A planetary research group needs a six-wheeled Mars rover prototype. It will show at trade fairs and on a sand yard how such a rover drives, looks about, examines rocks with an instrument arm and talks to a relay anywhere in the sky. It works outdoors in dust and light rain from -10 to 40 °C, and recharges from the sun or indoors. It travels by van, so whatever stands tall must come down without being taken off. Visitors stand close, so anyone beside it, and the operator by radio, must be able to stop it.

The maker is a prototype machine shop. Its mill takes pieces up to 600 mm long, and two fitters do all the assembly.

| Target | Value |
|---|---|
| Number a year | 2 |
| Mass, ready to drive | at most 200 kg |
| Speed on firm ground | at least 180 m/h |
| Slope, straight up and down | 30° |
| Obstacle under a wheel | 350 mm |
| Clearance under the body | at least 180 mm |
| Width in use / in transport | at most 3.2 / 2.0 m |
| Height in any posture | at most 2.3 m |
| Height of the cameras | at least 1.7 m |
| Arm: payload / reach from its shoulder | 1 kg / 750 mm |
| Solar power in full sun | at least 300 W |
| Driving without sun, all wheels working hard | 2.5 h |
| Supply | 25.6 V nominal |
| Materials and bought units, without instruments | €150,000 |

The designer's answer:

I size everything for 200 kg on Earth. An even share is 200 × 9.81 / 6 = 327 N a wheel. A 30° slope pulls back with 981 N, or 164 N a wheel, which at a 150 mm wheel radius is 24.5 N m. The share is not even on a climb, and I come back to that at the end.

## Six wheels on three pivots

The wheels must stay on the ground over rocks taller than themselves. A rocker-bogie does this, but it needs a differential across the body. I use three bogies instead: one beam on each flank for the front and middle wheels, and one across the tail for the rear pair. The body then stands on three pivots, which always bear, and needs no differential. The price is a triangular footing, weakest toward a rear corner.

Above each beam runs a link, 36 mm higher, so the knuckles at the ends stay upright while the beam swings 30° each way. The side pins lie 266 mm from the pivot, so front and middle wheels can differ by 2 × 266 × sin 30° = 266 mm. Each leg also swings 60° about its knuckle, which lifts the wheel by another 180 × (1 - cos 60°) = 90 mm.

The link costs force. At 90 N m peak a wheel pushes 600 N, 378 mm below the beam pin. Two wheels give 454 N m, which the link and beam carry as a couple only 31 mm apart at full swing. With the push itself, the side pivot takes 15.6 kN. At the journal's shoulder, 36.5 mm away, that is 569 N m on a 25 mm journal, or 373 MPa. So the stubs are 7075-T6, which yields near 480; 6061 would bend. The shoulder's 1 mm fillet raises the stress locally, so fatigue there has to be worked out before release, and the fillet enlarged if it falls short.

The rear beam differs, because its wheels' push twists it. At 24 × 40 mm it winds up about 0.4° at rated torque; 16 mm wide like the side beams, it would wind up six times as much. It is 736 mm long, too long for the mill, so the router cuts it.

## One cartridge, eighteen times

Every leg drives, steers and swings. The swing joint is the hardest: 327 N at 60° needs 327 × 0.18 × sin 60° = 51 N m, and the wheel's rated pull of 180 N needs 59 N m with the leg upright. The worst mix is 94 N m. A planetary gear motor of that class is 63 mm across and weighs about 3.2 kg with its shaft, so eighteen would weigh 57 kg. A size 20 strain wave unit of 160 to 1 with a 22 mm gear motor weighs 0.87 to 0.95 kg, eighteen together 16.5 kg. I use it for all eighteen joints, with three kinds of stock brushed motor. One motor plate, one bolt pattern and one bench routine also serve the cost aim.

The swing joint is rated 60 N m, 120 peak. That is above the unit's 52 N m rating but under its 64 N m mean limit. The worst mix, 94 N m, is for short pulls only; how long the motor bears it must be worked out from its heating. Its peak also caps the pull of a wheel under an upright leg at 120 / 0.33 = 364 N, or 55 N m of the wheel's 90. In a jolt the unit stands 191 N m for a moment, which is 579 N, so I leave the bogies sized for the full 600. The wheel has 27 N m, and 8000 / (14 × 160) = 3.57 rpm gives 202 m/h. The steering axis leans 20° and meets the ground 40 mm inside the tread's middle. Turning on the spot at a friction of 0.8 drags the tread at a mean lever of 48 mm, so 13 N m. Near the 52° that such a turn needs, the leaning axis also lifts the rover by about 26 mm for each radian, which asks 9 N m more; together 22, against 24. The rear wheels carry somewhat more than an even share and draw on the 88 N m peak.

Wheel drums are turned from thick tube to a 2 mm wall, with twenty cleats left standing by the mill. Knuckles are milled, struts and carriers mostly turned, all from 7075. At two rovers a year nothing earns a casting pattern.

## Sunlight in a two-metre van

At about 120 W for each square metre of panel, 300 W needs 2.5 m². A fixed roof 2.0 m wide would be 1.25 m long and cover the deck, where the aerials must see the sky. So I take two discs of 1392 mm, each in six hinged sectors with a 30 W cell field: 12 × 30 = 360 W. Motors on the folds would add five drives a side, so the discs fold by hand. Each sector but the last is screwed to a plate under the hub, and the last lies on two ledges, held down by a latch, so the hinges carry no bending.

A sector is a 10 mm aluminium lattice with foam, between 0.5 mm skins. An array with its spar comes to about 15 kg and asks an estimated 90 N m of its 100 N m root motor. When level, the spar rests on a post 103 mm from the axis, which takes the load off the gears.

## Cameras up, instrument out

A single stiff mast, 1.22 m above its hinge, would lay the camera head over the tail, 26 mm from the dish's ball. Two halves with a second joint at 1248 mm fold on each other over the body. Mast and arm share one kind of joint: two aluminium cups, 48 mm across, filled by a 42 mm actuator. Its own bearing carries the tilt, so the cups need none. Tubes of 32 × 2 mm are bonded in and pinned. The arm has 410 and 440 mm links. These actuators are built to order and their ratings are unproven. I estimate all of the 30 N m at the shoulder, with the arm at full stretch, and 16 of 17 at the mast's elbow. That is too close for estimates, so both must be ordered with more torque. The mast's foot has a flat 66 mm actuator of its own, which is asked 34 of 40 N m.

The dish swings from horizon to horizon on one axis and turns on another. Its transceiver sits in the pan, so only power and data cross the joints. Neck, saddle, ball and head box are printed in nylon, as their curved seats and cable channels would take many set-ups to mill.

## Body, wiring and getting at things

Laser-cut aluminium plates carry the loads; side plates and deck are 8 mm, the rear plate 10. Where a dowel passes torque from stub to plate, both pieces are reamed together and stay a pair. The shells are 3 mm ABS, formed over a raised tool. Hand-laid glass fibre would take the two fitters days, and a steel mould would never pay. The shells carry no drive: the side stubs pass through them. Three stop buttons stand on the upper shell, on printed yellow seats that are bonded on and shaped to its curve.

The battery holds 25.6 × 70 = 1792 Wh. All legs at rated torque draw 17 A, or 435 W, and electronics about 100 W, which gives 3.3 h. Mushroom buttons on the rear hatch, the nose and both flanks lie in series with a contact in the radio, and any of the five opens two contactors; the wheels' and swing joints' spring brakes then set.

Leg cables run close to the steering and swing axes, then behind the beams, where each has a connector, so a leg comes off without opening the body. Flat cables run from plug to plug inside arm and mast, and each actuator has the bus wired through; no joint there turns all round, so there are no slip rings.

Frame and boards go together first, then lower shell, arm and upper shell, then bogies, mast, dish and arrays. Battery and hatches come last; the battery goes in from below on its tray and comes out the same way. Boards and fuses are reached through the rear hatch.

## Against the brief

Mass: met; I aim at 160 kg, and adding up the pieces gives an estimate of 176. Speed: met, 202 m/h. Clearance: met, 202 mm with the legs upright, at its lowest point under the arm's shoulder. Width: met, 2.82 m open and 1.76 m folded. Height: met, 2.11 m with an array upright and the wheels turned across, which lifts the body by about 35 mm. Cameras: met, 1.93 m level and 1.81 m tilted fully down. Coming down for transport: met by the folding mast. Reach: met, 850 mm to the wrist. Relay: the dish's 180° swing and its turn of 170° each way cover the whole sky; the link past mast and head is to be tested. Solar power: met with cool cells, 360 W with the sun square on the discs and no shadow on them. In air of 40 °C the cells reach about 70 °C and lose some 0.4% for each degree above 25 °C, which leaves 360 × 0.82 = 295 W: a miss, so stronger cell fields are needed. Driving time: met at room temperature, 3.3 h; to be tested at -10 °C, where the battery gives less. Supply: met, by a 25.6 V pack. Recharging indoors: the rear hatch has a 30 V, 15 A socket to the charge controller, but its mains supply is still to be chosen. Stop: met by radio, and beside the rover by four buttons. The one on the rear hatch serves only someone at the tail, so the nose and each flank have their own. An open disc stands 1412 - 263 = 1149 mm out from the body, too far to reach past. The flank buttons therefore sit 160 mm clear of the disc's front edge, a step or two from its outer edge, and 545 - 200 = 345 mm in from the front wheel's outer face, within an arm's reach. Number a year: not shown; nothing needs a production mould, but the hours of the mill and the two fitters must still be added up.

Payload: to be tested with the stronger shoulder actuator, as the present one has nothing to spare at full stretch. Obstacle: to be tested; 266 + 90 = 356 mm on paper, with bogie and leg both at their ends. Rain, dust and temperature: to be tested; seals and drains are in place. How warm the closed body gets at 40 °C, with 70 W inside and no fan, must be calculated first. Charging below 0 °C: met, though it starts late. Such a charge would harm the lithium iron phosphate cells, so the pack is ordered with a 100 W heater, which the charger feeds, and a cut-out that bars charging until they are at 5 °C. From -10 °C its 17 kg take about 17 × 1 × 15 = 255 kJ, and its 0.38 m² of surface loses at most some 0.38 × 5 × 15 = 28 W, so that takes 255,000 / 72 = 3540 s, about an hour.

Slope: missed as a lasting climb. The rear wheels then carry about two thirds of the weight, and at a friction of 0.8 each must give near 40 N m against 27 rated, and with the legs upright that puts 87 N m on their swing joints, rated 60. Short pulls are within both peaks; grip on sand is to be tested. The rear legs should not stand swung forward there, as the weight then adds to the pull. With less grip in front, the rear wheels must pull up to 566 × tan 30° = 327 N each, or 49 N m. The computer then sets their legs 30° back, which leaves the swing joints 327 × (0.15 + 0.18 × cos 30°) - 566 × 0.18 × sin 30° = 49 N m, and the wheels, 90 mm further back, carry less. The rear wheels need a fourth kind of motor, which gives 50 N m at the same speed; whether one fits the carrier and the drive board is to be checked. Even 50 W more leaves 1792 / 585 = 3.1 h. Downhill the side bogies carry most of the weight, and their four wheels may have to hold back all 981 N: 245 N or 37 N m each, against 27 rated. Friction in the gears helps them, but how warm their motors get is to be tested. The computer sets these legs 30° forward there, which leaves their swing joints 245 × (0.15 + 0.18 × cos 30°) - 425 × 0.18 × sin 30° = 37 N m.

Cost: not costed; quotes must be set against the €150,000 before release. The common cartridge, stock motors, hand-folded arrays and formed shells serve it; the actuators built to order work against it.

The footing is the other weak spot. I estimate that wheels lift at 37° downhill, but at 28.5° with a rear corner downhill and 22° with one array raised. So I allow 30° straight up and down, 25° on any other heading, and 15° with an array up. The computer stops wheels and array drives at these limits, by the inertial unit; a tethered tilt test must first prove the angles.

The model that follows still has the 27 N m motor in the rear wheels, the present actuators at the arm's shoulder and the mast's elbow, and the 30 W cell fields. Release must wait for stronger ones and for the tilt test.

design.py (build123d, millimetres) builds the pieces and their assembly, and ends with product, the parts list, where each made piece names the folder of its shop programs. Its other words: bodies: what moves as one, the first standing still; joins: how the copies of a body hold; joints: a tree, each at 0 in the pose drawn; stops: copies that meet at the end of a range; loops: pins that close a linkage; couples: gears, screws, belts and cables; rolls: how it runs on the floor; cables: drawn only; order: each copy with the way it comes from, and how far; show: about six seconds of the product at work; along: threaded on before the wire is fixed; yearly: how many are made in a year; spec: the ratings, loads, sizes and flows of such a product; drives: what moves each axis; tools: tool points with their payload; tolerances: datums, sizes and fits that matter, by piece. Part 1 of 6:

FILE: design.py
"""Six-wheeled Mars rover prototype: three bogies, walking and steering legs, two folding arrays, mast, arm and dish.

The nose points to -y, the rover's left to +x. The middle axle stands at y = 0.
"""
import math
from bisect import bisect
from collections import namedtuple
from contextlib import contextmanager
from functools import cache
from itertools import accumulate

from build123d import *


# ---- Threads and fits; every screw and nut is set with medium threadlocker
CLEAR = {2: 2.4, 2.5: 2.9, 3: 3.4, 4: 4.5, 5: 5.5, 6: 6.6, 8: 9}  # clearance holes, ISO 273 medium
HEAD = {2: (3.8, 2), 2.5: (4.5, 2.5), 3: (5.5, 3), 4: (7, 4), 5: (8.5, 5), 6: (10, 6), 8: (13, 8)}  # ISO 4762
SUNK_HEAD = 6.72  # ISO 10642, M3
PITCH = {2: 0.4, 2.5: 0.45, 3: 0.5, 4: 0.7, 5: 0.8, 6: 1, 8: 1.25, 10: 1.5}
SHOULDER = {10: (8, 13, 2.8, 16, 7), 12: (10, 16, 3, 18, 8)}  # ISO 7379: thread, its length and relief, head, its height
INSERT = {3: (4, 5.7), 4: (5.6, 4), 5: (6.4, 9.5)}  # heat-set inserts for sintered nylon: hole, length
SLIP = 0.04  # a pilot is this much under its bore
PILOT = 0.02  # and this much, where it centres a strain wave unit on its motor
BOND = 0.2  # a bonded tube or spigot is this much under its socket
PRINTED = 0.3  # play of a seat in sintered nylon
TIGHT, PRY = 0.08, 1  # a pressed cap is this much over its bore, and has a chamfer under its rim for a blade
DOWEL_GRIP = 0.02  # the hole that keeps a dowel is reamed this much under it
LEAD = 0.5  # lead-in chamfer
EDGE_BREAK = 0.3  # cut edges that a hand meets are chamfered by so much, or the piece is tumbled
STRETCH = 1.08  # a grommet is this much larger than its hole
CABLE_D, FLAT_T, FLAT_W = 4, 1.5, 7  # the round leads; the flat bus cable of arm, mast and dish
TIE_W, TIE_T, TIE_BITE, CLIP_D, CLIP_W, CLIP_T, CLIP_SCREW, CLIP_END = 3.6, 1.2, 0.2, 8, 10, 1.2, 12, 17  # nylon cable ties and P-clips

# ---- Body
SHELL_WALL, FORM_EDGE, FORM_BLEND = 3, 7, 4  # the edges of bosses and pockets are rounded, and the bosses blended in
SHELL_REAR, FORM_REAR, FORM_LEAN = 574, 606, 4  # the forming tools run on past the shells, to a leaning end
SHELL_GAP, GAP_FOAM = 0.8, 1.2  # the gap at the seam and the rear plate, and the foam that closes it
LIP_T, LIP_UNDER, LIP_OVER = 4, 10, 4  # the seam's seal lies behind both rims
RIM_Y, STAY_W, STAY_Z, PEG_Z, PEG_D, PEG_IN = (-130, 420), 20, (508, 536), (560, 580), 8, 14  # stays and pegs that keep the rims in line
SEAL_T, RUBBER_T, FOAM_T = 1, 1.25, 1.5  # seals on the bosses: as squeezed, and free
KEEL_Z = 228
CROWN_Z, CROWN_Y, CROWN_FALL = 754, -287, 0.06  # the flat crown starts here and falls toward the rear
# ribs, from the rear to the nose: seam x, y; crown edge x, y and fullness across, up; keel edge x, y and fullness across, down
RIBS = [
    (258, 620, 130, 620, 3.5, 3.0, 160, 620, 3.5, 4.0),
    (260, 400, 130, 400, 3.5, 3.0, 160, 400, 3.5, 4.0),
    (262, 180, 130, 180, 3.5, 3.0, 160, 180, 3.5, 4.0),
    (263, -20, 130, 0, 3.5, 3.0, 160, -10, 3.5, 4.0),
    (263, -190, 128, -125, 3.4, 2.8, 160, -170, 3.5, 4.0),
    (256, -330, 118, -200, 3.0, 2.4, 158, -290, 3.4, 4.0),
    (238, -450, 100, -243, 2.6, 2.0, 148, -390, 3.2, 4.0),
    (212, -548, 80, -266, 2.3, 1.8, 128, -460, 3.0, 4.0),
    (176, -624, 60, -278, 2.1, 1.8, 102, -505, 2.9, 3.8),
    (126, -680, 40, -284, 2.0, 1.85, 70, -530, 2.8, 3.6),
    (65, -711, 20, -286, 2.0, 1.9, 35, -542, 2.8, 3.5),
    (0, -721, 0, -287, 2.0, 1.95, 0, -545, 2.8, 3.5),
]
RIB_STEPS, RIB_LEAN = 14, 0.16  # the lean gives the draft
SEAM_Z, SEAM_KNEE, SEAM_ARCS, SEAM_SLOPE = 551, -150, (1300, 560), 18  # the seam dips toward the nose on two arcs
WELL_W, WELL_Y, DRAIN_X = 284, 46, 50  # the sunk rear deck holds the array drives, and drains through the rear plate on both sides of the dish
WELL_SCREWS = [(x, y) for x in (-120, 120) for y in (100, 380, 545)]  # they hold the upper shell
NOTCH_X, NOTCH_Y, NOTCH_W, NOTCH_Z = 220, -240, 126, 576  # a notch with a shelf in each flank
BUMP_Y, BUMP_Z, BUMP_W = -678, 542, 68
MAST_Y, MAST_BOSS_Z, MAST_BOSS_D = -525, 702, 76
MAST_DISH_Y, MAST_DISH_Z, MAST_DISH_D = -490, 690, 104  # hollow behind the mast's boss
HELIX_X, HELIX_Y, SEAT_Z, HELIX_SEAT_D = 100, -300, 756, 66
LID_Y, LID_D = -136, 120
SUN_Y, SUN_Z = -12, 748
RECESS_W, RECESS_Y, RECESS_Z = 60, -604, 400  # room for the arm's shoulder
FOOT_AT = [(x, y) for x in (-70, 70) for y in (-330, 432)]  # dimples that hold the lower shell

# ---- Chassis
SIDE_X, SIDE_T, FLOOR_T, DECK_T, BULKHEAD_T, REAR_T = 194, 8, 5, 8, 10, 10
CHASSIS_Z, CHASSIS_FRONT, CHASSIS_TOP, DECK_FRONT = 276, -504, 662, 50
FLOOR_FRONT, FLOOR_CORNER, NOSE_Z = -460, 70, (390, 520)  # the side plates taper toward the bulkhead
FLOOR_Z, DECK_Z, REAR_FACE = CHASSIS_Z + FLOOR_T, CHASSIS_TOP + DECK_T, SHELL_REAR + REAR_T
INNER_X, EDGE_X = SIDE_X - SIDE_T, SIDE_X - SIDE_T / 2
FLOOR_SCREW_Y, DECK_SCREW_Y, REAR_SCREW_Z, BULKHEAD_SCREW_Z = (-370, -120, 160, 520), (90, 260, 520), (310, 470, 630), (405, 505)
CROSS_TUBE_D, CROSS_TUBE_BORE = 76, 48
COLUMN_D, COLUMN_NECK, COLUMN_Z, COLUMN_SCREW_Z, COLUMN_PCD = 64, 52, 550, (570, 635), 40
COLUMN_TOP = MAST_BOSS_Z + SEAL_T
LOOM_Z, LOOM_D, LOOM_PCD, LOOM_SLEEVE_L, REAR_LOOM_X = 316, 24, 14, 56, 70  # the legs' cables leave under the stubs
LEAD_D, COLLAR_D, COLLAR_H = 16, 22, 8  # holes for the other leads; their grommets' collars stand above the sunk deck
BAY_Y, BAY_W, BAY_L, BAY_LAP = -15, 256, 444, 18  # the battery is let down through the floor on its tray; a jack 90 high finds room under it
TRAY_W, TRAY_L, TRAY_R, STANDOFF_L = BAY_W + 6, BAY_L + 2 * BAY_LAP, 10, 45
BELLY_LAP, GASKET_T, GASKET_SQUEEZED = 10, 3, 2
BATTERY, BATTERY_POCKET, BATTERY_PLUG = (410, 250, 130), (90, 70, 20), (48, 38, 16)  # along the rover, across, up
HATCH_W, HATCH_H, HATCH_Z, HATCH_LAP, HATCH_T = 300, 150, 517, 16, 3  # boards, fuses and plugs are reached through the rear plate
BOARD_L, BOARD_W, BOARD_T, BOARD_EDGE, SPACER_L = 120, 90, 1.6, 5, 8
BOARD_AT, FUSE_H = {"front": (350, 505), "middle": (350, 605), "rear": (490, 605), "supply": (490, 505)}, 30  # y, z on the side plates, within 300 of the hatch
ROOT_BOARD_AT = (-100, 524)
# bought units on the floor: x, y, length along x, width, height
UNITS = {"Spectrometer": (0, -400, 200, 100, 150), "Computer": (85, 330, 130, 180, 60), "Radio": (85, 490, 130, 90, 40),
         "Charge controller": (-95, 280, 130, 100, 50), "Converter": (-95, 373, 110, 70, 36), "Inertial unit": (150, -365, 40, 36, 30)}
CONTACTOR, CONTACTOR_AT = (36, 56, 58), [(-32, 444), (-140, 444)]
EAR, EAR_T, WASHER_M4 = 14, 3, 0.8
STOP_AT, SWITCH_AT, SOCKET_AT = (100, 540), (0, 540), (-100, 540)  # on the hatch: x, z
# the stop buttons on the upper shell: where each one's seat ends, and its axis, which is square to the shell
SHELL_STOPS = {"Nose": ((0, -643, 609), (0, -0.73, 0.69)), "Left": ((200, -388, 687), (0.72, -0.33, 0.61)), "Right": ((-200, -388, 687), (-0.72, -0.33, 0.61))}
BUTTON_HOLE, BUTTON_SEAT_D, BUTTON_SEAT_BORE, BUTTON_SEAT_T = 22.3, 52, 36, 4
SWITCH_W, SWITCH_L, SWITCH_PITCH, SWITCH_HOLE, SPINDLE_W, SPINDLE_L = 43, 52, 36, 10, 5, 20  # the main switch, a cam switch of size 48

# ---- Wheels
WHEEL_R, WHEEL_W, TRACK = 150, 150, 940
CLEATS, CLEAT_H, CLEAT_W, CLEAT_ZIG = 20, 4, 5, 7
EDGE_R, DRUM_WALL = 133, 2
SPOKE_PAIRS, SPOKE_W, SPOKE_SPREAD, DISC_T, DISC_R, DISC_HUB_R, RIM_PCD = 8, 6, 5, 6, 130, 40, 248
FRONT_Y, REAR_Y = -600, 635

# ---- Drive cartridge; z = 0 is the face it is mounted on
CART_D, CART_PCD, CART_PILOT, CART_SCREWS = 90, 81, 62, 6
PLATE_T, UNIT_FLANGE, UNIT_D, CART_L = 6, 7, 72, 37
UNIT_PILOT, OUT_D, OUT_PCD, OUT_PILOT, OUT_SCREWS = 60, 56, 42, 20, 8
OUT_DOWEL, OUT_DOWEL_L = 5, 16  # a dowel and a diamond pin pass an output's torque to leg hub or carrier
DIAMOND_D, DIAMOND_W, DIAMOND_FLANK = OUT_DOWEL - 0.05, 4.2, 30  # the pin's head is relieved toward the dowel, and takes up 0.07 each way in their distance
MOTOR_D, MOTOR_L, STEER_MOTOR_L, MOTOR_PCD, MOTOR_PILOT, MOTOR_SHAFT = 22, 88, 74, 17.5, 12, 6
ENCODER_L, SHAFT_END, SHAFT_CLAMP = 10, 20, 16.5
WAVE_RATIO = 160

# ---- Legs and bogies
WALK_Z, BOGIE_X, KNUCKLE_T = 330, 356, 16
POST_W, POST_H = 26, 100
PIN_OFF, PIN_UP, LINK_UP, LUG_R = 34, 48, 36, 12  # beam pin from the walking axis; link above the beam
HUB_D, HUB_T, HUB_SKIRT, HUB_CAP_SCREWS = 76, 38, 4, 6
KINGPIN_X, KINGPIN_LEAN = 310, 20
STRUT_D, STRUT_SPIGOT, STRUT_TOP, STRUT_SHOULDER, STRUT_PIN, STRUT_END = 32, 22, 14, 34, 25, 133  # along the kingpin
STRUT_FACE_D, STRUT_RUNOUT = STRUT_D + 2, 20  # the hub's spot face for the strut runs out this wide through its inner face
CARRIER_D, CARRIER_L, CARRIER_PAD = 68, 165, 12
CONNECTOR_D, CONNECTOR_L = 12, 56  # each motor's lead parts at a connector that is tied behind the beam
BRACKET_L, BRACKET_W, BRACKET_T, BRACKET_UP, BRACKET_SCREWS, BRACKET_CLIP = 46, 20, 6, 50, (-6, 6), 44  # it carries a leg's leads over its hub
BEAM_H, BEAM_W, FORK_W, FORK_L, BEAM_HUB_L = 24, 16, 32, 62, 76
FORK_CLIP, HUB_CLIP = 41, 70  # clips for the leads, from a knuckle's pin and from the pivot
BUSH_ROOM = KNUCKLE_T + 2.2  # a lug and the flanges of its two bushes
BOGIE_SWING = 30
PIVOT_Y, PIVOT_Z = FRONT_Y / 2, WALK_Z + PIN_UP
SIDE_ARM = -PIVOT_Y - PIN_OFF
REAR_OFF = 61  # the rear beam runs behind its knuckles
LINK_T, LINK_H, LINK_EYE, LINK_ROOM = 10, 9, 18, 11.5
SHOULDER_D, SHOULDER_THREAD, THREAD_HOLE, WASHER_M8 = 10, 8, 8.4, 1.6  # shoulder screws ISO 7379, each drawn down on the floor of a bored seat
LINK_SCREW_L, SIDE_PIN_L, REAR_PIN_L, HEAD_PLAY = 25, 30, 60, 0.2
LINK_SEAT = LINK_SCREW_L - LINK_ROOM
STUB_FLANGE_T, JOURNAL, JOURNAL_FILLET = 8, 25, 1
JOURNAL_STEP, HUB_LEDGE = 8, 10  # where the rear journal, and the bore round it, step down to the outer bush
# flanged bushes ISO 3547: bore, outside, length, flange
PIVOT_BUSH, KNUCKLE_BUSH, LINK_BUSH, ROOT_BUSH = (JOURNAL, 28, 16.5, 35), (SHOULDER_D, 12, 7, 18), (SHOULDER_D, 12, 9, 18), (20, 23, 11.5, 30)
REAR_PIVOT_BUSH, REAR_KNUCKLE_BUSH = (35, 39, 16, 47), (12, 14, 12, 20)
PIVOT_FLANGE, AXLE_WASHER_T = 1.5, 3
STOP_D, STOP_L, STOP_IN, STOP_OUT = 8, 40, 17, 32
DOWEL_D, POST_DOWEL_L, STUB_DOWEL_L = 6, 24, 16  # four dowels pass the link's moment from post to stub, and four from stub to chassis
# The rear bogie lies across the rover, so its wheels' push twists the beam and cocks the pins: it is the wider and stouter
Bogie = namedtuple("Bogie", "kind arm length beam_w hub_d hub_w bush ring stub_d flange pcd post_w post_t post_pcd connectors")
SIDE = Bogie("Side", arm=SIDE_ARM, length=BOGIE_X - SIDE_X, beam_w=BEAM_W, hub_d=46, hub_w=32, bush=PIVOT_BUSH, ring=(35, 2),
             stub_d=48, flange=76, pcd=62, post_w=58, post_t=17, post_pcd=37, connectors=164)
REAR = Bogie("Rear", arm=BOGIE_X, length=REAR_Y + REAR_OFF - REAR_FACE, beam_w=40, hub_d=50, hub_w=54, bush=REAR_PIVOT_BUSH, ring=(45, 2.5),
             stub_d=60, flange=90, pcd=76, post_w=68, post_t=30, post_pcd=48, connectors=190)
SENSOR_W, SENSOR_SCREWS = 42, [(x, y) for x in (-28, 28) for y in (-7, 7)]
STOP_BORE = STOP_D + 0.1  # the stop pins are set in retaining compound
FAIRING_X, FAIRING_SPIGOT, STUB_HOLE = (248, 312), 14, SIDE.flange + 2

# ---- Arrays
ARRAY_R, ARRAY_X, ARRAY_Y, ARRAY_Z, ARRAY_EYE = 696, 716, 295, 775, 65
SECTORS, SECTOR_GAP, FRAME_T, SKIN_T, RIB_W = 6, 2, 10, 0.5, 11
PANEL_T = FRAME_T + 2 * SKIN_T  # a sandwich: frame and foam cores between two skins
STRIPS, CELL_W, CELL_L, CELL_GAP, CELL_T, CELL_MARGIN = 11, 51, 40, 4, 0.6, 17
HINGE_L, HINGE_LEAF, HINGE_T, HINGE_R, HINGE_AT = 56, 14, 2.5, 4, (150, 400, 630)
LEAF_SCREWS, LEDGE_T = [(x, 8) for x in (-18, 18)], 3  # along the hinge line, and from it
ROOT_X, ROOT_Z, ROOT_MOTOR_D, ROOT_MOTOR_L, ROOT_SHAFT, ROOT_PCD, ROOT_SOCKET = 75, 740, 63, 220, ROOT_BUSH[0], 50, 200
ROOT_HUB_D, ROOT_HUB_L, ROOT_HUB_PCD, ROOT_FLANGE, ROOT_FLANGE_T, ROOT_GAP, KEY_W, KEYWAY = 34, 44, 48, 62, 8, 1.5, 6, 2.8  # key DIN 6885
SPAR_W, SPAR_L, SPAR_UNDER, SPAR_TIP, SPAR_SCREWS = 15, 560, 15, 30, (230, 375, 520)
SPAR_GRIP = 22  # from its top to the heads of those screws
SPAR_CLIPS, SPAR_CLIP_DOWN = (130, 320, 495), 24  # screws of the clips that hold the array's lead: from the root, and from the spar's top
# A plate under the eye carries five sectors, each on an arm of its own, and the last lies on ledges, so that the hinges take no moment
HUB_PLATE_T, HUB_PLATE_R, HUB_PLATE_HOLE, HUB_ARM_W, HUB_ARM_R, HUB_TONGUE_W, HUB_TONGUE_R, HUB_SCREW_L = 8, 70, 30, 30, 165, 50, 285, 16
RIM_EYE_OFF, RIM_EYE_FOLDS = 10, (2, 3)  # eyes beside these folds take the cord that ties the folded stack
ROOT_BRACKET_T, ROOT_FOOT_X, ROOT_DOWEL_X, ROOT_DOWEL = 12, (-114, -16, 16, 114), (-34, 34), 5
REST_X = 178  # the level spar lies on a post, which takes the array's weight off its drive
PROP_D, PROP_R, PROP_ANGLES = 16, 525, (-10, -79, 76)  # about the hub, from straight outward
PROP_WALL, PROP_TIP_D, PROP_TIP_L, PROP_TIP_OUT, PROP_SCREW = 1.5, 12, 80, 8, 26  # its tip is set to the ground, and clamped this far under the disc

# ---- Barrel joints of arm and mast; z = 0 is the seam
BARREL_D, BARREL_BORE, BARREL_OUT, BARREL_SHORT, BARREL_LONG, SEAM = 48, 42.4, 42, 66, 86, 0.5
BARREL_WALL, CAP_ROOM, WINDOW_W = 5, 4.5, 14  # each half is a cup; the actuator's screws and plug lie under its cap
SOCKET_D, SOCKET_END, SOCKET_FLOOR, SOCKET_OUT, SOCKET_BLEND, SOCKET_COLLAR = 36, 40, 25, 22, 2.5, 38
SOCKET_SHORT, SOCKET_SHOULDER, SOCKET_MAST = -44, -32, -22  # where the motor halves take their tubes
TUBE_D, TUBE_WALL, CAP_T = 32, 2, 2
TUBE_PIN, TUBE_PIN_L, TUBE_PIN_IN, SLEEVE_PIN_L = 5, 35, 7.5, 5  # a spring pin clocks and locks each bonded tube, this far from its end
LEAD_OFF, LEAD_HOLE, PLUG_D, PLUG_L, SHORT_PLUG_L, PLUG_IN, PLUG_OUTLET = 9, 10, 8, 18, 12, 5, 2.5  # lead and plug pass beside that pin
# An actuator fills both halves. It is built to order from the stages of a stock 42 mm gearhead (68 long), a flat motor with its brake, and a driver;
# the last stages turn inside its output can. The small one is a 26 mm gearhead (44), a flat motor (12) and a driver (8). Each is drawn as case and output
SERVO_D, SERVO_PCD, SERVO_FLAT, SERVO_PIN, SERVO_RACE, SERVO_RACE_W = 42, 30, 18.5, 5, 32, 8
SMALL_D, SMALL_L, SMALL_FLAT, SMALL_HEX, SMALL_OUT = 28, 64, 13.2, 12, 16  # small servo actuator
HUB_FLATS, DOG_D, DOG_IN, DOG_SCREW_L = 19, 2.5, 1, 6  # its metal hub, and the dog point that holds its case
HUB_SOCKET = SMALL_HEX + 0.1  # the hub is broached over the nominal size, and its screw takes up the play

# ---- Arm
ARM_X, ARM_Y, ARM_Z, SHOULDER_OFF = -140, -626, 292, 81
YAW_L, YAW_FLANGE, YAW_PCD, YAW_LEAD, YAW_HOLE = 44, 68, 58, -15, BARREL_D + 0.6
ARM_BRACKET_T, ARM_POSTS, ARM_POST_D, POST_SEAL_L = 20, [(ARM_X, -310), (ARM_X, -420)], 22, 16
ARM_LEAD_D, ARM_LEAD_Y, ARM_LEAD_Z = 12, -592, ARM_Z - SOCKET_OUT + YAW_LEAD
CLAMP_H, CLAMP_W, CLAMP_L, CLAMP_EAR, CLAMP_SLIT, CLAMP_SCREW_X = 70, 44, 22, 12, 1, 29
UPPER_ARM, FOREARM, SHOULDER_DIP, ELBOW_BEND = 410, 440, 5, 79
SLEEVE_D, SLEEVE_L, SLEEVE_BORE, TURRET_W, TURRET_SKIRT, TOOL_D, TOOL_REACH = 40, 60, 24, 52, 26, 38, 92

# ---- Mast and head
FOLD_Z, FOLD_D, FOLD_L, FOLD_PCD, FOLD_OUT_PCD, FOOT_T, FOOT_BACK = 748, 66, 46, 50, 36, 10, -34
FOLD_PILOT, FOLD_OUT_PILOT, FOLD_PILOT_L, FOLD_PIN_L, FOLD_OUT_PIN_L, PIN_ROOM = 30, 14, 3, 5, 8, 2  # a pilot and a drive pin pass the fold's torque at each end of its actuator
FOLD_PLUG_X, FOOT_HOLE = -FOLD_PIN_L / 2, 15  # the actuator's plug crosses the hole in foot and column as the pin slides home
MAST_X, MAST_TUBE_Y, MAST_SOCKET_Z, MAST_SOCKET, CRANK_T = 46, -602, 814, 40, 14
MAST_ELBOW_Z, PAN_Z, PAN_L, PAN_D, TILT_Z = 1248, 1752, 84, 38, 1846
TILT_D, TILT_L, TILT_MID, TILT_PIN, HEAD_POST_X, LAMP_X = 38, 280, 70, 8, 64, (94, 110, 126)
TILT_SPIGOT_D, TILT_SPIGOT_L, TILT_PIN_L, TILT_BUSH = 30, 15, 24, 10  # the idle bearing lies inside the right arm
TILT_PIN_BORE, TILT_PIN_HOLE = TILT_PIN + 0.1, 14  # the pin is bonded, for nylon would let a press fit go
HEAD_W, HEAD_FRONT, HEAD_BACK, HEAD_H, HEAD_Z, HEAD_WALL = 356, -44, 16, 86, 1886, 3
LID_SLOT = 4.6  # the lid's screw holes are slotted, as the printed box scatters in length
HEAD_SWITCH, LID_T = (44, 44, 14), 1.5  # the cameras' Ethernet switch
LENS_PITCH, LENS_D, LENS_L, CAMERA_D, CAMERA_PCD, HOOD_D, HOOD_L = 86, 64, 44, 40, 52, 78, 46

# ---- Dish and deck fittings
BALL_Y, BALL_Z, BALL_D, STALK_D, STALK_RISE, STALK_FOOT = 775, 818, 100, 50, 40, (66, 64)
DISH_NECK_D, DISH_NECK_L = 36, 86
ELEVATION_X, BALL_HOLE, BALL_FLAT = -24, 35, 46  # the elevation actuator goes in from the left, behind a cap
DISH_D, DISH_T, DISH_OUT, DISH_LEAN, PAN_T, RADOME_T, PATCH_D, PATCH_T = 216, 36, 212, 35, 1.5, 2, 190, 24
HELIX_H, HELIX_R = 146, 35
POST_AT, POST_TOP, POST_SPAN = (96, 455), 866, 52
SHELF_X, SHELF_T = 344, 15


# ======================================================================== modelling helpers
BASE = (Align.CENTER, Align.CENTER, Align.MIN)
TOP = (Align.CENTER, Align.CENTER, Align.MAX)
CUT = Mode.SUBTRACT
UP, DOWN = (0, 0, 1), (0, 0, -1)


def sin(degrees):
    return math.sin(math.radians(degrees))


def cos(degrees):
    return math.cos(math.radians(degrees))


def frame(at, z, x=None):
    """A place whose z axis points along z."""
    return Plane(origin=at, z_dir=z, x_dir=x).location


def circle_of(pcd, count, start=0):
    """Points of a bolt circle."""
    return [(pcd / 2 * cos(start + k * 360 / count), pcd / 2 * sin(start + k * 360 / count)) for k in range(count)]


def outline(points, plane=Plane.XY, radius=0):
    """A sketch of a closed outline, its corners rounded if a radius is given."""
    with BuildSketch(plane) as sketch:
        with BuildLine():
            Polyline(*points, close=True)
        make_face()
        if radius:
            fillet(sketch.vertices(), radius)
    return sketch.sketch


def hexagon(flats, plane=Plane.XY):
    """A sketch of a hexagon with a flat toward +x."""
    with BuildSketch(plane) as sketch:
        RegularPolygon(flats / 2, 6, major_radius=False, rotation=30)
    return sketch.sketch


def turned(points, mode=Mode.ADD):
    """Revolves an outline of (radius, z) about Z in the piece being built."""
    revolve(outline(points, Plane.XZ), Axis.Z, mode=mode)


def rod(d, start, along, length, mode=Mode.ADD):
    """A cylinder from a point along a direction, in the piece being built."""
    with Locations(frame(start, along)):
        Cylinder(d / 2, length, align=BASE, mode=mode)


def holes(d, starts, along, depth):
    """Holes of one size and depth, in the piece being built."""
    with Locations(*[frame(start, along) for start in starts]):
        Cylinder(d / 2, depth, align=BASE, mode=CUT)


def bush_wall(bush):
    """A flanged bush's wall, which is also the largest radius under its flange (ISO 3547-1)."""
    return (bush[1] - bush[0]) / 2


def bush_mouths(bush, starts, along):
    """The chamfers that clear that radius at the mouths of its seats, in the piece being built."""
    r, size = bush[1] / 2, bush_wall(bush)
    with Locations(*[frame(start, along) for start in starts]):
        Cone(r + size, r, size, align=BASE, mode=CUT)


def block(x, y, z, mode=Mode.ADD):
    """A box between two values on each axis, in the piece being built."""
    with Locations((min(x), min(y), min(z))):
        Box(abs(x[1] - x[0]), abs(y[1] - y[0]), abs(z[1] - z[0]), align=Align.MIN, mode=mode)


def level(points, z):
    return [(x, y, z) for x, y in points]


def drafted(at, length, width, radius, rise, draft, grow=0):
    """A boss or pocket that stands on a rounded rectangle at `at` and widens by its draft over `rise`; its faces are moved out by `grow`."""
    more = (grow + abs(rise) * sin(draft)) / cos(draft)
    with BuildPart() as shape:
        with BuildSketch(Plane((*at[:2], at[2] + rise), x_dir=(1, 0, 0), z_dir=DOWN if rise > 0 else UP)):
            if 2 * radius >= min(length, width):
                Circle(radius + more)
            else:
                RectangleRounded(length + 2 * more, width + 2 * more, radius + more)
        extrude(amount=abs(rise) + grow, taper=draft)
        fillet(shape.edges().group_by(Axis.Z)[0 if rise > 0 else -1], FORM_EDGE + grow)
    return shape.part

# ======================================================================== shells
def crown_z(y):
    return CROWN_Z - CROWN_FALL * (y - CROWN_Y)


def rib_points(seam, edge, across, up, skirt):
    """Points at even steps along one rib, from the level `skirt` past the seam to the edge of the flat crown or keel."""
    shape = [(cos(a / 4) ** (2 / across) if a < 360 else 0, sin(a / 4) ** (2 / up)) for a in range(361)]
    shape = [(1, (skirt - seam.Z) / (edge.Z - seam.Z)), *shape]
    shape = [((1 - RIB_LEAN) * u + RIB_LEAN * (1 - v), v) for u, v in shape]
    fine = [Vector(edge.X + (seam.X - edge.X) * u, edge.Y + (seam.Y - edge.Y) * u, seam.Z + (edge.Z - seam.Z) * v) for u, v in shape]
    run = [0, *accumulate((b - a).length for a, b in zip(fine, fine[1:]))]
    spots = [(bisect(run, s := run[-1] * k / RIB_STEPS) - 1, s) for k in range(RIB_STEPS)]
    return [*(fine[i] + (fine[i + 1] - fine[i]) * ((s - run[i]) / (run[i + 1] - run[i])) for i, s in spots), edge]


@cache
def hull(side, inset=0):
    """The body above (1) or below (-1) the seam, lofted through rings and running on past the seam and the rear; with an inset, the room inside a wall."""
    skirt = seam_z(RIBS[-1][1]) - 15 if side > 0 else SEAM_Z + 15
    half = [rib_points(Vector(sx, sy, seam_z(sy)), *((Vector(cx, cy, crown_z(cy)), ca, cb) if side > 0 else (Vector(kx, ky, KEEL_Z), ka, kb)), skirt)
            for sx, sy, cx, cy, ca, cb, kx, ky, ka, kb in RIBS]
    ribs = half + [[Vector(-p.X, p.Y, p.Z) for p in rib] for rib in half[-2::-1]]
    steps = [0, *accumulate((b[5] - a[5]).length ** 0.75 for a, b in zip(ribs, ribs[1:]))]
    wires = []
    for j, ring in enumerate(zip(*ribs)):
        curve, points = Edge.make_spline(ring, parameters=steps), []
        for i, (point, rib) in enumerate(zip(ring, ribs)):
            rise = rib[min(j + 1, RIB_STEPS)] - rib[max(j - 1, 0)]
            moved = point - rise.cross(curve.tangent_at(point)).normalized() * (side * inset)
            if j == 0:
                moved += rise * ((skirt - side * inset - moved.Z) / rise.Z)
            y = RIBS[0][1] + inset if i in (0, len(ribs) - 1) else moved.Y
            points.append(Vector(moved.X, y, moved.Z if j < RIB_STEPS else crown_z(y) - inset if side > 0 else KEEL_Z + inset))
        wires.append(Wire([Edge.make_spline(points, parameters=steps), Edge.make_line(points[-1], points[0])]))
    return Solid.make_loft(wires).split(Plane((0, FORM_REAR, SEAM_Z), z_dir=(0, cos(FORM_LEAN), side * sin(FORM_LEAN))), Keep.BOTTOM)


SEAM_TURN = SEAM_KNEE - SEAM_ARCS[0] * sin(SEAM_SLOPE)
SEAM_LOW = (SEAM_KNEE - sum(SEAM_ARCS) * sin(SEAM_SLOPE), SEAM_Z - sum(SEAM_ARCS) * (1 - cos(SEAM_SLOPE)))


def seam_z(y):
    """Height of the seam between the shells."""
    if y > SEAM_TURN:
        return SEAM_Z - SEAM_ARCS[0] + math.sqrt(SEAM_ARCS[0] ** 2 - min(y - SEAM_KNEE, 0) ** 2)
    return SEAM_LOW[1] + SEAM_ARCS[1] - math.sqrt(SEAM_ARCS[1] ** 2 - (y - SEAM_LOW[0]) ** 2)


def side_of_seam(side):
    """All that lies above (1) or below (-1) the seam, ahead of the rear plate."""
    nose, rear, far = RIBS[-1][1] - 40, SHELL_REAR - SHELL_GAP, SEAM_Z + side * 400
    with BuildPart() as room:
        with BuildSketch(Plane.YZ):
            with BuildLine():
                Polyline((SEAM_KNEE, SEAM_Z), (rear, SEAM_Z), (rear, far), (nose, far), (nose, seam_z(nose)))
                TangentArc((SEAM_KNEE, SEAM_Z), (SEAM_TURN, seam_z(SEAM_TURN)), tangent=(-1, 0))
                TangentArc((SEAM_TURN, seam_z(SEAM_TURN)), (nose, seam_z(nose)), tangent=(-cos(SEAM_SLOPE), -sin(SEAM_SLOPE)))
            make_face()
        extrude(amount=400, both=True)
    return room.part


def blend(form, shape, mode, radius):
    """Adds a boss to the form being built, or sinks a pocket into it, and rounds the edges where they meet."""
    meeting = (shape.shell(), form.part.shell())
    add(shape, mode=mode)
    edges = [edge for edge in form.edges(Select.LAST) if (edge @ 0.5).Y < SHELL_REAR and all(skin.distance_to(edge @ 0.5) < 0.01 for skin in meeting)]
    fillet(sorted(edges, key=lambda edge: [round(v) for v in edge @ 0.5]), radius)


@cache
def upper_form(inset=0):
    """The upper shell's outside as a solid; with an inset, the face of its forming tool."""
    pockets = [((0, WELL_Y + 320, WELL_Z), WELL_W, 640, 20, 120, 5), ((0, MAST_DISH_Y, MAST_DISH_Z), MAST_DISH_D, MAST_DISH_D, MAST_DISH_D / 2, 70, 5),
               *(((x * (NOTCH_X + 60), NOTCH_Y, NOTCH_Z), 120, NOTCH_W, 10, 200, 3) for x in (-1, 1))]
    bosses = [*(((x * HELIX_X, HELIX_Y, SEAT_Z), HELIX_SEAT_D, HELIX_SEAT_D, HELIX_SEAT_D / 2, -70, 5) for x in (-1, 1)), ((0, LID_Y, SEAT_Z), LID_D - 20, LID_D - 20, LID_D / 2 - 10, -30, 5),
              ((0, SUN_Y, SUN_Z), 58, 62, 10, -30, 5), ((0, BUMP_Y, BUMP_Z), BUMP_W, 64, 10, -90, 5), ((0, MAST_Y, MAST_BOSS_Z), MAST_BOSS_D, MAST_BOSS_D, MAST_BOSS_D / 2, -80, 4)]
    with BuildPart() as form:
        add(hull(1, inset))
        for pocket in pockets:
            blend(form, drafted(*pocket, inset), CUT, FORM_EDGE - inset)
        for boss in bosses:
            blend(form, drafted(*boss, -inset), Mode.ADD, FORM_BLEND + inset)
    return form.part


@cache
def lower_form(inset=0):
    """The lower shell's outside as a solid; with an inset, the face of its forming tool."""
    pockets = [((ARM_X, RECESS_Y - 70, RECESS_Z), RECESS_W, 140, 10, -210, 3), *(((x, y, CHASSIS_Z - SHELL_WALL), 70, 70, 35, -70, 20) for x, y in FOOT_AT)]
    with BuildPart() as form:
        add(hull(-1, inset))
        for pocket in pockets:
            blend(form, drafted(*pocket, inset), CUT, FORM_EDGE - inset)
    return form.part


WELL_Z = DECK_Z + SHELL_WALL
ROOT_FACE = -ROOT_HUB_L / 2 - ROOT_GAP - ROOT_BRACKET_T  # the gear motor's face, from the spar's middle
ROOT_BRACKET_Y = [ARRAY_Y + side * (ROOT_FACE + ROOT_BRACKET_T / 2) for side in (1, -1)]
ROOT_FEET, ROOT_DOWELS = ([(x, y) for x in row for y in ROOT_BRACKET_Y] for row in (ROOT_FOOT_X, ROOT_DOWEL_X))
ROOT_OPENING = (2 * ROOT_FOOT_X[-1] + 30, 15 - 2 * ROOT_FACE, 12)  # the brackets stand on the deck, clear of the shell: length, width, radius
RESTS = [(side * REST_X, ARRAY_Y) for side in (1, -1)]
POST_FEET = [(0, y + side * POST_SPAN / 2) for y in POST_AT for side in (-1, 1)]
ROOT_LEAD, ARRAY_LEAD = (ROOT_X, ARRAY_Y - ROOT_FACE + ROOT_SOCKET), (120, 460)
DECK_LEADS = [(0, y) for y in POST_AT] + [(side * x, y) for x, y in (ROOT_LEAD, ARRAY_LEAD) for side in (-1, 1)]
UPPER_SHELL_HOLES = [
    *((d, at, DOWN, 5) for d, points in ((CLEAR[5], WELL_SCREWS), (CLEAR[4], POST_FEET), (LEAD_D, DECK_LEADS)) for at in level(points, WELL_Z + 1)),
    *((ARM_POST_D + 2, at, DOWN, 14) for at in level(RESTS, crown_z(ARRAY_Y))), (COLUMN_NECK + 2, (0, MAST_Y, MAST_BOSS_Z + 1), DOWN, 5),
    *((12.5, (side * HELIX_X, HELIX_Y, SEAT_Z + 1), DOWN, 5) for side in (-1, 1)), (12.5, (0, SUN_Y, SUN_Z + 1), DOWN, 5), (24, (0, LID_Y, SEAT_Z + 1), DOWN, 5)]
LOWER_SHELL_HOLES = [
    *((CLEAR[5], at, UP, 8) for at in level(FOOT_AT, CHASSIS_Z - SHELL_WALL - 1)), *((ARM_POST_D + 2, at, UP, 24) for at in level(ARM_POSTS, KEEL_Z - 1)),
    *((d, (side * 266, y, z), (-side, 0, 0), 46) for side in (-1, 1) for d, y, z in ((STUB_HOLE, PIVOT_Y, PIVOT_Z), (LOOM_D, PIVOT_Y, LOOM_Z))),
    (ARM_LEAD_D, (ARM_X, RECESS_Y, ARM_LEAD_Z), (0, 1, 0), 60)]
BELLY_W, BELLY_L, BELLY_R = TRAY_W + 6, TRAY_L + 6, TRAY_R + 3  # the opening under the battery
BUTTONS = {name: frame(at, axis) for name, (at, axis) in SHELL_STOPS.items()}


@cache
def make_upper_shell():
    with BuildPart() as shell:
        add(upper_form())
        add(upper_form(SHELL_WALL), mode=CUT)
        add(side_of_seam(1), mode=Mode.INTERSECT)
        add([frame(at, along) * Solid.make_cylinder(d / 2, depth) for d, at, along, depth in UPPER_SHELL_HOLES], mode=CUT)
        for place in BUTTONS.values():
            rod(BUTTON_SEAT_BORE, point(place), way(place, 0, 0, -1), 25, CUT)
        with BuildSketch(Plane.XY.offset(WELL_Z)):
            with Locations((0, ARRAY_Y)):
                RectangleRounded(*ROOT_OPENING)
        extrude(amount=2 * SHELL_WALL, both=True, mode=CUT)
    return shell.part


@cache
def make_lower_shell():
    with BuildPart() as shell:
        add(lower_form())
        add(lower_form(SHELL_WALL), mode=CUT)
        add(Pos(0, 0, -SHELL_GAP) * side_of_seam(-1), mode=Mode.INTERSECT)
        add([frame(at, along) * Solid.make_cylinder(d / 2, depth) for d, at, along, depth in LOWER_SHELL_HOLES], mode=CUT)
        with BuildSketch(Plane.XY.offset(KEEL_Z)):
            with Locations((0, BAY_Y)):
                RectangleRounded(BELLY_W, BELLY_L, BELLY_R)
        extrude(amount=2 * SHELL_WALL, both=True, mode=CUT)
    return shell.part


def seam_band(outer, inner, under, over):
    """A band along the seam, between two depths inside the lower shell's face and two heights."""
    with BuildPart() as band:
        add(Pos(0, 0, -under) * side_of_seam(1))
        add(Pos(0, 0, over) * side_of_seam(1), mode=CUT)
        add(hull(-1, outer), mode=Mode.INTERSECT)
        add(hull(-1, inner), mode=CUT)
    return band.part


@cache
def make_seam_seal():
    """A T profile: its leg fills the seam, and its back is stuck inside the lower rim and presses on the upper one."""
    with BuildPart() as seal:
        add(seam_band(SHELL_WALL, SHELL_WALL + LIP_T, LIP_UNDER, LIP_OVER))
        add(seam_band(LEAD, SHELL_WALL + LIP_T / 2, SHELL_GAP, GAP_FOAM - SHELL_GAP))
    return seal.part


def make_edge_tape(shell):
    """Foam on a shell's rear edge."""
    with BuildPart() as tape:
        extrude(shell.faces().filter_by(Plane.XZ).sort_by(Axis.Y)[-1], amount=GAP_FOAM)
    return tape.part


def flank_x(y, z):
    """Where a bonded pad meets the inside of the lower shell."""
    return round(max(hit.X for hit, _ in hull(-1, SHELL_WALL).find_intersection_points(Axis((0, y, z), (1, 0, 0)))) - PRINTED / 2, 2)


def peg_x(y):
    return round(flank_x(y, STAY_Z[1])) - PEG_IN


STAY_SCREW_Z = sum(STAY_Z) / 2


@cache
def make_rim_stay(y):
    """Screwed to the side plate and bonded to the lower shell, it takes the upper shell's peg."""
    (low, top), bore = STAY_Z, (PEG_D + PRINTED) / 2
    with BuildPart() as stay:
        extrude(outline([(SIDE_X, low), (flank_x(y, low), low), (flank_x(y, top), top), (SIDE_X, top)], Plane.XZ), amount=STAY_W / 2, both=True)
        rod(INSERT[5][0], (SIDE_X, 0, STAY_SCREW_Z), (1, 0, 0), INSERT[5][1] + 3, CUT)
        rod(2 * bore, (peg_x(y), 0, top), DOWN, top - low, CUT)
        with Locations((peg_x(y), 0, top)):
            Cone(bore, bore + 2, 3, align=TOP, mode=CUT)
    return stay.part


@cache
def make_rim_peg(y):
    """Bonded inside the upper shell."""
    low, back = PEG_Z[0], peg_x(y) - PEG_D
    with BuildPart() as peg:
        block((back, back + 4 * PEG_IN), (0, STAY_W / 2), PEG_Z)
        add(Pos(0, -y, 0) * hull(1, SHELL_WALL), mode=Mode.INTERSECT)
        mirror(about=Plane.XZ)  # so that it fits either flank
        rod(PEG_D, (peg_x(y), 0, low), DOWN, low - STAY_SCREW_Z)
        chamfer(peg.edges().sort_by(Axis.Z)[0], 2)
    return peg.part


def make_front_stay():
    return make_rim_stay(RIM_Y[0])


def make_rear_stay():
    return make_rim_stay(RIM_Y[1])


def make_front_peg():
    return make_rim_peg(RIM_Y[0])


def make_rear_peg():
    return make_rim_peg(RIM_Y[1])


@cache
def make_stub_fairing():
    """Its spigot is bedded in sealant in the lower shell, which it closes and carries."""
    with BuildPart() as fairing:
        length, bore, r = FAIRING_X[1] - FAIRING_X[0], SIDE.stub_d / 2 + 0.2, (STUB_HOLE - BOND) / 2
        with BuildSketch(Plane.XZ):
            with BuildLine():
                Polyline((bore + 4, 30), (bore + 2, length), (bore, length), (bore, -FAIRING_SPIGOT), (r - 2, -FAIRING_SPIGOT), (r, 2 - FAIRING_SPIGOT), (r, 12))
                RadiusArc((r, 12), (bore + 4, 30), 22)
            make_face()
        revolve(axis=Axis.Z)
    return fairing.part


@cache
def make_flank_shelf():
    """x = 0 is the back of the shell's notch."""
    reach, width = SHELF_X - NOTCH_X - 2, NOTCH_W - 4
    with BuildPart() as shelf:
        with BuildSketch():
            with Locations((reach / 2, 0)):
                RectangleRounded(reach, width, 10)
        extrude(amount=SHELF_T)
        chamfer(shelf.edges().group_by(Axis.Z)[0], 6)
        block((10, reach - 88), (-width / 2 + 8, width / 2 - 8), (SHELF_T - 6, SHELF_T), CUT)
        block((24, 38), (-width / 2, width / 2), (0, 1), CUT)  # clears the shell's formed edge and takes a bead of adhesive
    return shelf.part


@cache
def make_shelf_pad():
    with BuildPart() as pad:
        with BuildSketch():
            RectangleRounded(78, NOTCH_W - 12, 5)
        extrude(amount=5)
    return pad.part


@cache
def make_deck_lid():
    with BuildPart() as lid:
        turned([(0, -SHELL_WALL), (11.7, -SHELL_WALL), (11.7, 0), (LID_D / 2 - 2, 0), (LID_D / 2, 2), (LID_D / 2, 5), (LID_D / 2 - 3, 7), (LID_D / 2 - 16, 7), (LID_D / 2 - 19, 4), (0, 4)])
    return lid.part


@cache
def make_stop_seat(name):
    """Bonded on the upper shell, whose curve its underside follows; z = 0 takes the button, and its nut lies inside."""
    hole, bore, r = BUTTON_HOLE / 2, BUTTON_SEAT_BORE / 2, BUTTON_SEAT_D / 2
    with BuildPart() as seat:
        turned([(hole, 0), (r - 1, 0), (r, -1), (r, -20), (bore, -20), (bore, -BUTTON_SEAT_T), (hole, -BUTTON_SEAT_T)])
        add(BUTTONS[name].inverse() * upper_form(), mode=CUT)
    return seat.part


def make_nose_stop_seat():
    return make_stop_seat("Nose")


def make_left_stop_seat():
    return make_stop_seat("Left")


def make_right_stop_seat():
    return make_stop_seat("Right")


def ear_points(length, width):
    """Screws of a unit with an ear at each end of x."""
    return [(side * (length + EAR) / 2, y) for side in (-1, 1) for y in ((-width / 3, width / 3) if width > 150 else (0,))]


def dowel_ring(pcd):
    """Four dowels between six screws."""
    return [(x, y) for x, y in circle_of(pcd, 6, 30) if abs(x) > 1]


BOARD_HOLES = [(x * (BOARD_L / 2 - BOARD_EDGE), y * (BOARD_W / 2 - BOARD_EDGE)) for x in (-1, 1) for y in (-1, 1)]
FLOOR_UNITS = [*UNITS.items(), *(("Contactor", at + CONTACTOR) for at in CONTACTOR_AT)]
BATTERY_SCREWS = [(x, y) for y, x in ear_points(*BATTERY[:2])]
UNIT_SCREWS = [(x + u, y + v) for _, (x, y, length, width, _) in FLOOR_UNITS for u, v in ear_points(length, width)]
TRAY_SCREWS = [(x, side * (BAY_L + BAY_LAP) / 2) for x in (-80, 80) for side in (-1, 1)]
HATCH_SCREWS = [(side * x, HATCH_Z + side * z) for side in (-1, 1)
                for x, z in [((HATCH_W + HATCH_LAP) / 2, k * HATCH_H / 2) for k in (-1, 0, 1)] + [(k * HATCH_W / 6, (HATCH_H + HATCH_LAP) / 2) for k in (-1, 1)]]
SWITCH_SCREWS = [(x * SWITCH_PITCH / 2, y * SWITCH_PITCH / 2) for x in (-1, 1) for y in (-1, 1)]
BULKHEAD_Y = CHASSIS_FRONT + 4 + BULKHEAD_T / 2
COLUMN_SCREWS = [(x, z) for x in (-9, 9) for z in COLUMN_SCREW_Z]
STALK_Z = BALL_Z - (BALL_Y - REAR_FACE) * sin(STALK_RISE) / cos(STALK_RISE)
STALK_SCREWS = [(x * STALK_FOOT[0] / 2, z * STALK_FOOT[1] / 2 - 6) for x in (-1, 1) for z in (-1, 1)]


@cache
def make_side_plate():
    """x runs along the rover, y up."""
    with BuildPart() as plate:
        with BuildSketch():
            add(outline([(CHASSIS_FRONT, NOSE_Z[0]), (FLOOR_FRONT + FLOOR_CORNER - 10, FLOOR_Z), (SHELL_REAR, FLOOR_Z), (SHELL_REAR, CHASSIS_TOP), (DECK_FRONT - 180, CHASSIS_TOP), (CHASSIS_FRONT, NOSE_Z[1])]))
            with Locations((-70, 385), (170, 385), (410, 385)):
                RectangleRounded(200, 130, 25, mode=CUT)
            with Locations((PIVOT_Y, PIVOT_Z)):
                Circle(CROSS_TUBE_BORE / 2 + 0.2, mode=CUT)
            with Locations((PIVOT_Y, LOOM_Z)):
                Circle(LOOM_D / 2, mode=CUT)
        extrude(amount=SIDE_T / 2, both=True)
        holes(CLEAR[6], [(PIVOT_Y + u, PIVOT_Z + v, SIDE_T / 2) for u, v in circle_of(SIDE.pcd, 6)], DOWN, SIDE_T)
        holes(DOWEL_D - DOWEL_GRIP, [(PIVOT_Y + u, PIVOT_Z + v, SIDE_T / 2) for u, v in dowel_ring(SIDE.pcd)], DOWN, SIDE_T)
        holes(CLEAR[5], [(BULKHEAD_Y, z, SIDE_T / 2) for z in BULKHEAD_SCREW_Z] + [(y, STAY_SCREW_Z, SIDE_T / 2) for y in RIM_Y], DOWN, SIDE_T)
        holes(3, [(y + u, z + v, SIDE_T / 2) for y, z in BOARD_AT.values() for u, v in BOARD_HOLES], DOWN, SIDE_T)
        holes(4, [(y, FLOOR_Z, 0) for y in FLOOR_SCREW_Y], (0, 1, 0), 15)
        holes(4, [(y, CHASSIS_TOP, 0) for y in DECK_SCREW_Y], (0, -1, 0), 15)
        holes(4, [(SHELL_REAR, z, 0) for z in REAR_SCREW_Z], (-1, 0, 0), 15)
    return plate.part

@cache
def make_floor_plate():
    with BuildPart() as plate:
        with BuildSketch():
            half = [(SIDE_X - 37, FLOOR_FRONT), (SIDE_X + 3, FLOOR_FRONT + FLOOR_CORNER), (SIDE_X + 3, SHELL_REAR)]
            add(outline(half + [(-x, y) for x, y in half[::-1]], radius=3))
            with Locations((0, BAY_Y)):
                RectangleRounded(BAY_W, BAY_L, 4, mode=CUT)
        extrude(amount=FLOOR_T)
        holes(CLEAR[4], [(side * EDGE_X, y, 0) for side in (-1, 1) for y in FLOOR_SCREW_Y], UP, FLOOR_T)
        holes(CLEAR[8], level(ARM_POSTS, 0), UP, FLOOR_T)
        holes(5, level(FOOT_AT + [(x, BAY_Y + y) for x, y in TRAY_SCREWS], 0), UP, FLOOR_T)
        holes(4, level(UNIT_SCREWS, 0), UP, FLOOR_T)
        holes(3, [(ROOT_BOARD_AT[0] + u, ROOT_BOARD_AT[1] + v, 0) for u, v in BOARD_HOLES], UP, FLOOR_T)
    return plate.part


@cache
def make_battery_tray():
    with BuildPart() as tray:
        with BuildSketch():
            RectangleRounded(TRAY_W, TRAY_L, TRAY_R)
        extrude(amount=FLOOR_T)
        holes(CLEAR[5], level(TRAY_SCREWS, 0), UP, FLOOR_T)
        holes(4, level(BATTERY_SCREWS, 0), UP, FLOOR_T)
    return tray.part


@cache
def make_belly_cover():
    """It laps over the lower shell's opening."""
    with BuildPart() as cover:
        with BuildSketch():
            RectangleRounded(BELLY_W + 2 * BELLY_LAP, BELLY_L + 2 * BELLY_LAP, BELLY_R + BELLY_LAP)
        extrude(amount=SHELL_WALL)
        holes(CLEAR[5], level(TRAY_SCREWS, 0), UP, SHELL_WALL)
    return cover.part


@cache
def make_belly_gasket():
    with BuildPart() as gasket:
        with BuildSketch():
            RectangleRounded(BELLY_W + 2 * BELLY_LAP, BELLY_L + 2 * BELLY_LAP, BELLY_R + BELLY_LAP)
            RectangleRounded(BELLY_W, BELLY_L, BELLY_R, mode=CUT)
        extrude(amount=GASKET_T)
    return gasket.part


@cache
def make_deck_plate():
    with BuildPart() as plate:
        with BuildSketch():
            add(outline([(-SIDE_X - 3, DECK_FRONT), (SIDE_X + 3, DECK_FRONT), (SIDE_X + 3, SHELL_REAR), (-SIDE_X - 3, SHELL_REAR)], radius=3))
            with Locations(*DECK_LEADS):
                Circle(LEAD_D / 2, mode=CUT)
        extrude(amount=DECK_T)
        holes(CLEAR[4], [(side * EDGE_X, y, 0) for side in (-1, 1) for y in DECK_SCREW_Y], UP, DECK_T)
        holes(6, level(ROOT_FEET, 0), UP, DECK_T)
        holes(5, level(WELL_SCREWS, 0), UP, DECK_T)
        holes(ROOT_DOWEL - DOWEL_GRIP, level(ROOT_DOWELS, 0), UP, DECK_T)
        holes(CLEAR[8], level(RESTS, 0), UP, DECK_T)
        holes(4, level(POST_FEET, 0), UP, DECK_T)
    return plate.part


@cache
def make_bulkhead():
    """x runs across the rover, y up."""
    top = COLUMN_SCREW_Z[1] + 20
    with BuildPart() as plate:
        with BuildSketch():
            half = [(INNER_X, NOSE_Z[0]), (INNER_X, NOSE_Z[1]), (45, top)]
            add(outline(half + [(-x, z) for x, z in half[::-1]], radius=2))
            with Locations((0, 470)):
                RectangleRounded(290, 100, 30, mode=CUT)
        extrude(amount=BULKHEAD_T / 2, both=True)
        holes(CLEAR[5], level(COLUMN_SCREWS, BULKHEAD_T / 2), DOWN, BULKHEAD_T)
        for side in (-1, 1):
            holes(5, [(side * INNER_X, z, 0) for z in BULKHEAD_SCREW_Z], (-side, 0, 0), 17)
    return plate.part


@cache
def make_rear_plate():
    """x runs across the rover, y up, and z = 0 is the outer face."""
    half = [(266, KEEL_Z - 4), (266, 610), (205, 707)]
    with BuildPart() as plate:
        with BuildSketch():
            add(outline(half + [(-x, z) for x, z in half[::-1]], radius=45))
            for at, d in (((0, PIVOT_Z), CROSS_TUBE_BORE + 0.4), ((-REAR_LOOM_X, LOOM_Z), LOOM_D), ((REAR_LOOM_X, LOOM_Z), LOOM_D), ((0, STALK_Z - 8), LEAD_D)):
                with Locations(at):
                    Circle(d / 2, mode=CUT)
            with Locations((0, HATCH_Z)):
                RectangleRounded(HATCH_W, HATCH_H, 15, mode=CUT)
            with Locations(*[(side * (WELL_W / 2 + DRAIN_X) / 2, WELL_Z - LEAD) for side in (-1, 1)]):
                RectangleRounded(WELL_W / 2 - DRAIN_X, 60, FORM_EDGE, align=(Align.CENTER, Align.MIN), mode=CUT)
        extrude(amount=REAR_T)
        holes(4, level(HATCH_SCREWS, 0), UP, REAR_T)
        holes(CLEAR[4], [(side * EDGE_X, z, 0) for side in (-1, 1) for z in REAR_SCREW_Z], UP, REAR_T)
        holes(6, [(u, PIVOT_Z + v, 0) for u, v in circle_of(REAR.pcd, 6)], UP, REAR_T)
        holes(DOWEL_D - DOWEL_GRIP, [(u, PIVOT_Z + v, 0) for u, v in dowel_ring(REAR.pcd)], UP, REAR_T)
        holes(5, [(u, STALK_Z + v, 0) for u, v in STALK_SCREWS], UP, REAR_T)
    return plate.part


@cache
def make_rear_hatch():
    """x runs across the rover, y up, and z = 0 is the outer face; BUTTON_HOLE is the panel hole of IEC 60947-5-1."""
    with BuildPart() as hatch:
        with BuildSketch():
            with Locations((0, HATCH_Z)):
                RectangleRounded(HATCH_W + 2 * HATCH_LAP, HATCH_H + 2 * HATCH_LAP, 10)
            for at, d in ((STOP_AT, BUTTON_HOLE), (SWITCH_AT, SWITCH_HOLE), (SOCKET_AT, 20.4)):
                with Locations(at):
                    Circle(d / 2, mode=CUT)
        extrude(amount=HATCH_T)
        holes(CLEAR[4], level(HATCH_SCREWS + [(SWITCH_AT[0] + x, SWITCH_AT[1] + z) for x, z in SWITCH_SCREWS], 0), UP, HATCH_T)
    return hatch.part


@cache
def make_hatch_gasket():
    with BuildPart() as gasket:
        with BuildSketch():
            with Locations((0, HATCH_Z)):
                RectangleRounded(HATCH_W + 2 * HATCH_LAP, HATCH_H + 2 * HATCH_LAP, 10)
                RectangleRounded(HATCH_W, HATCH_H, 15, mode=CUT)
        extrude(amount=GASKET_T)
        holes(CLEAR[4], level(HATCH_SCREWS, 0), UP, GASKET_T)
    return gasket.part


@cache
def make_deck_seal():
    """Bedded in sealant on the deck, it fills the shell's opening round the root brackets."""
    length, width, radius = ROOT_OPENING
    with BuildPart() as seal:
        with BuildSketch():
            RectangleRounded(length + 2 * SEAL_T, width + 2 * SEAL_T, radius + SEAL_T)
            with Locations(*[(0, y - ARRAY_Y) for y in ROOT_BRACKET_Y]):
                Rectangle(ROOT_FOOT_L, ROOT_BRACKET_T, mode=CUT)
        extrude(amount=SHELL_WALL)
    return seal.part
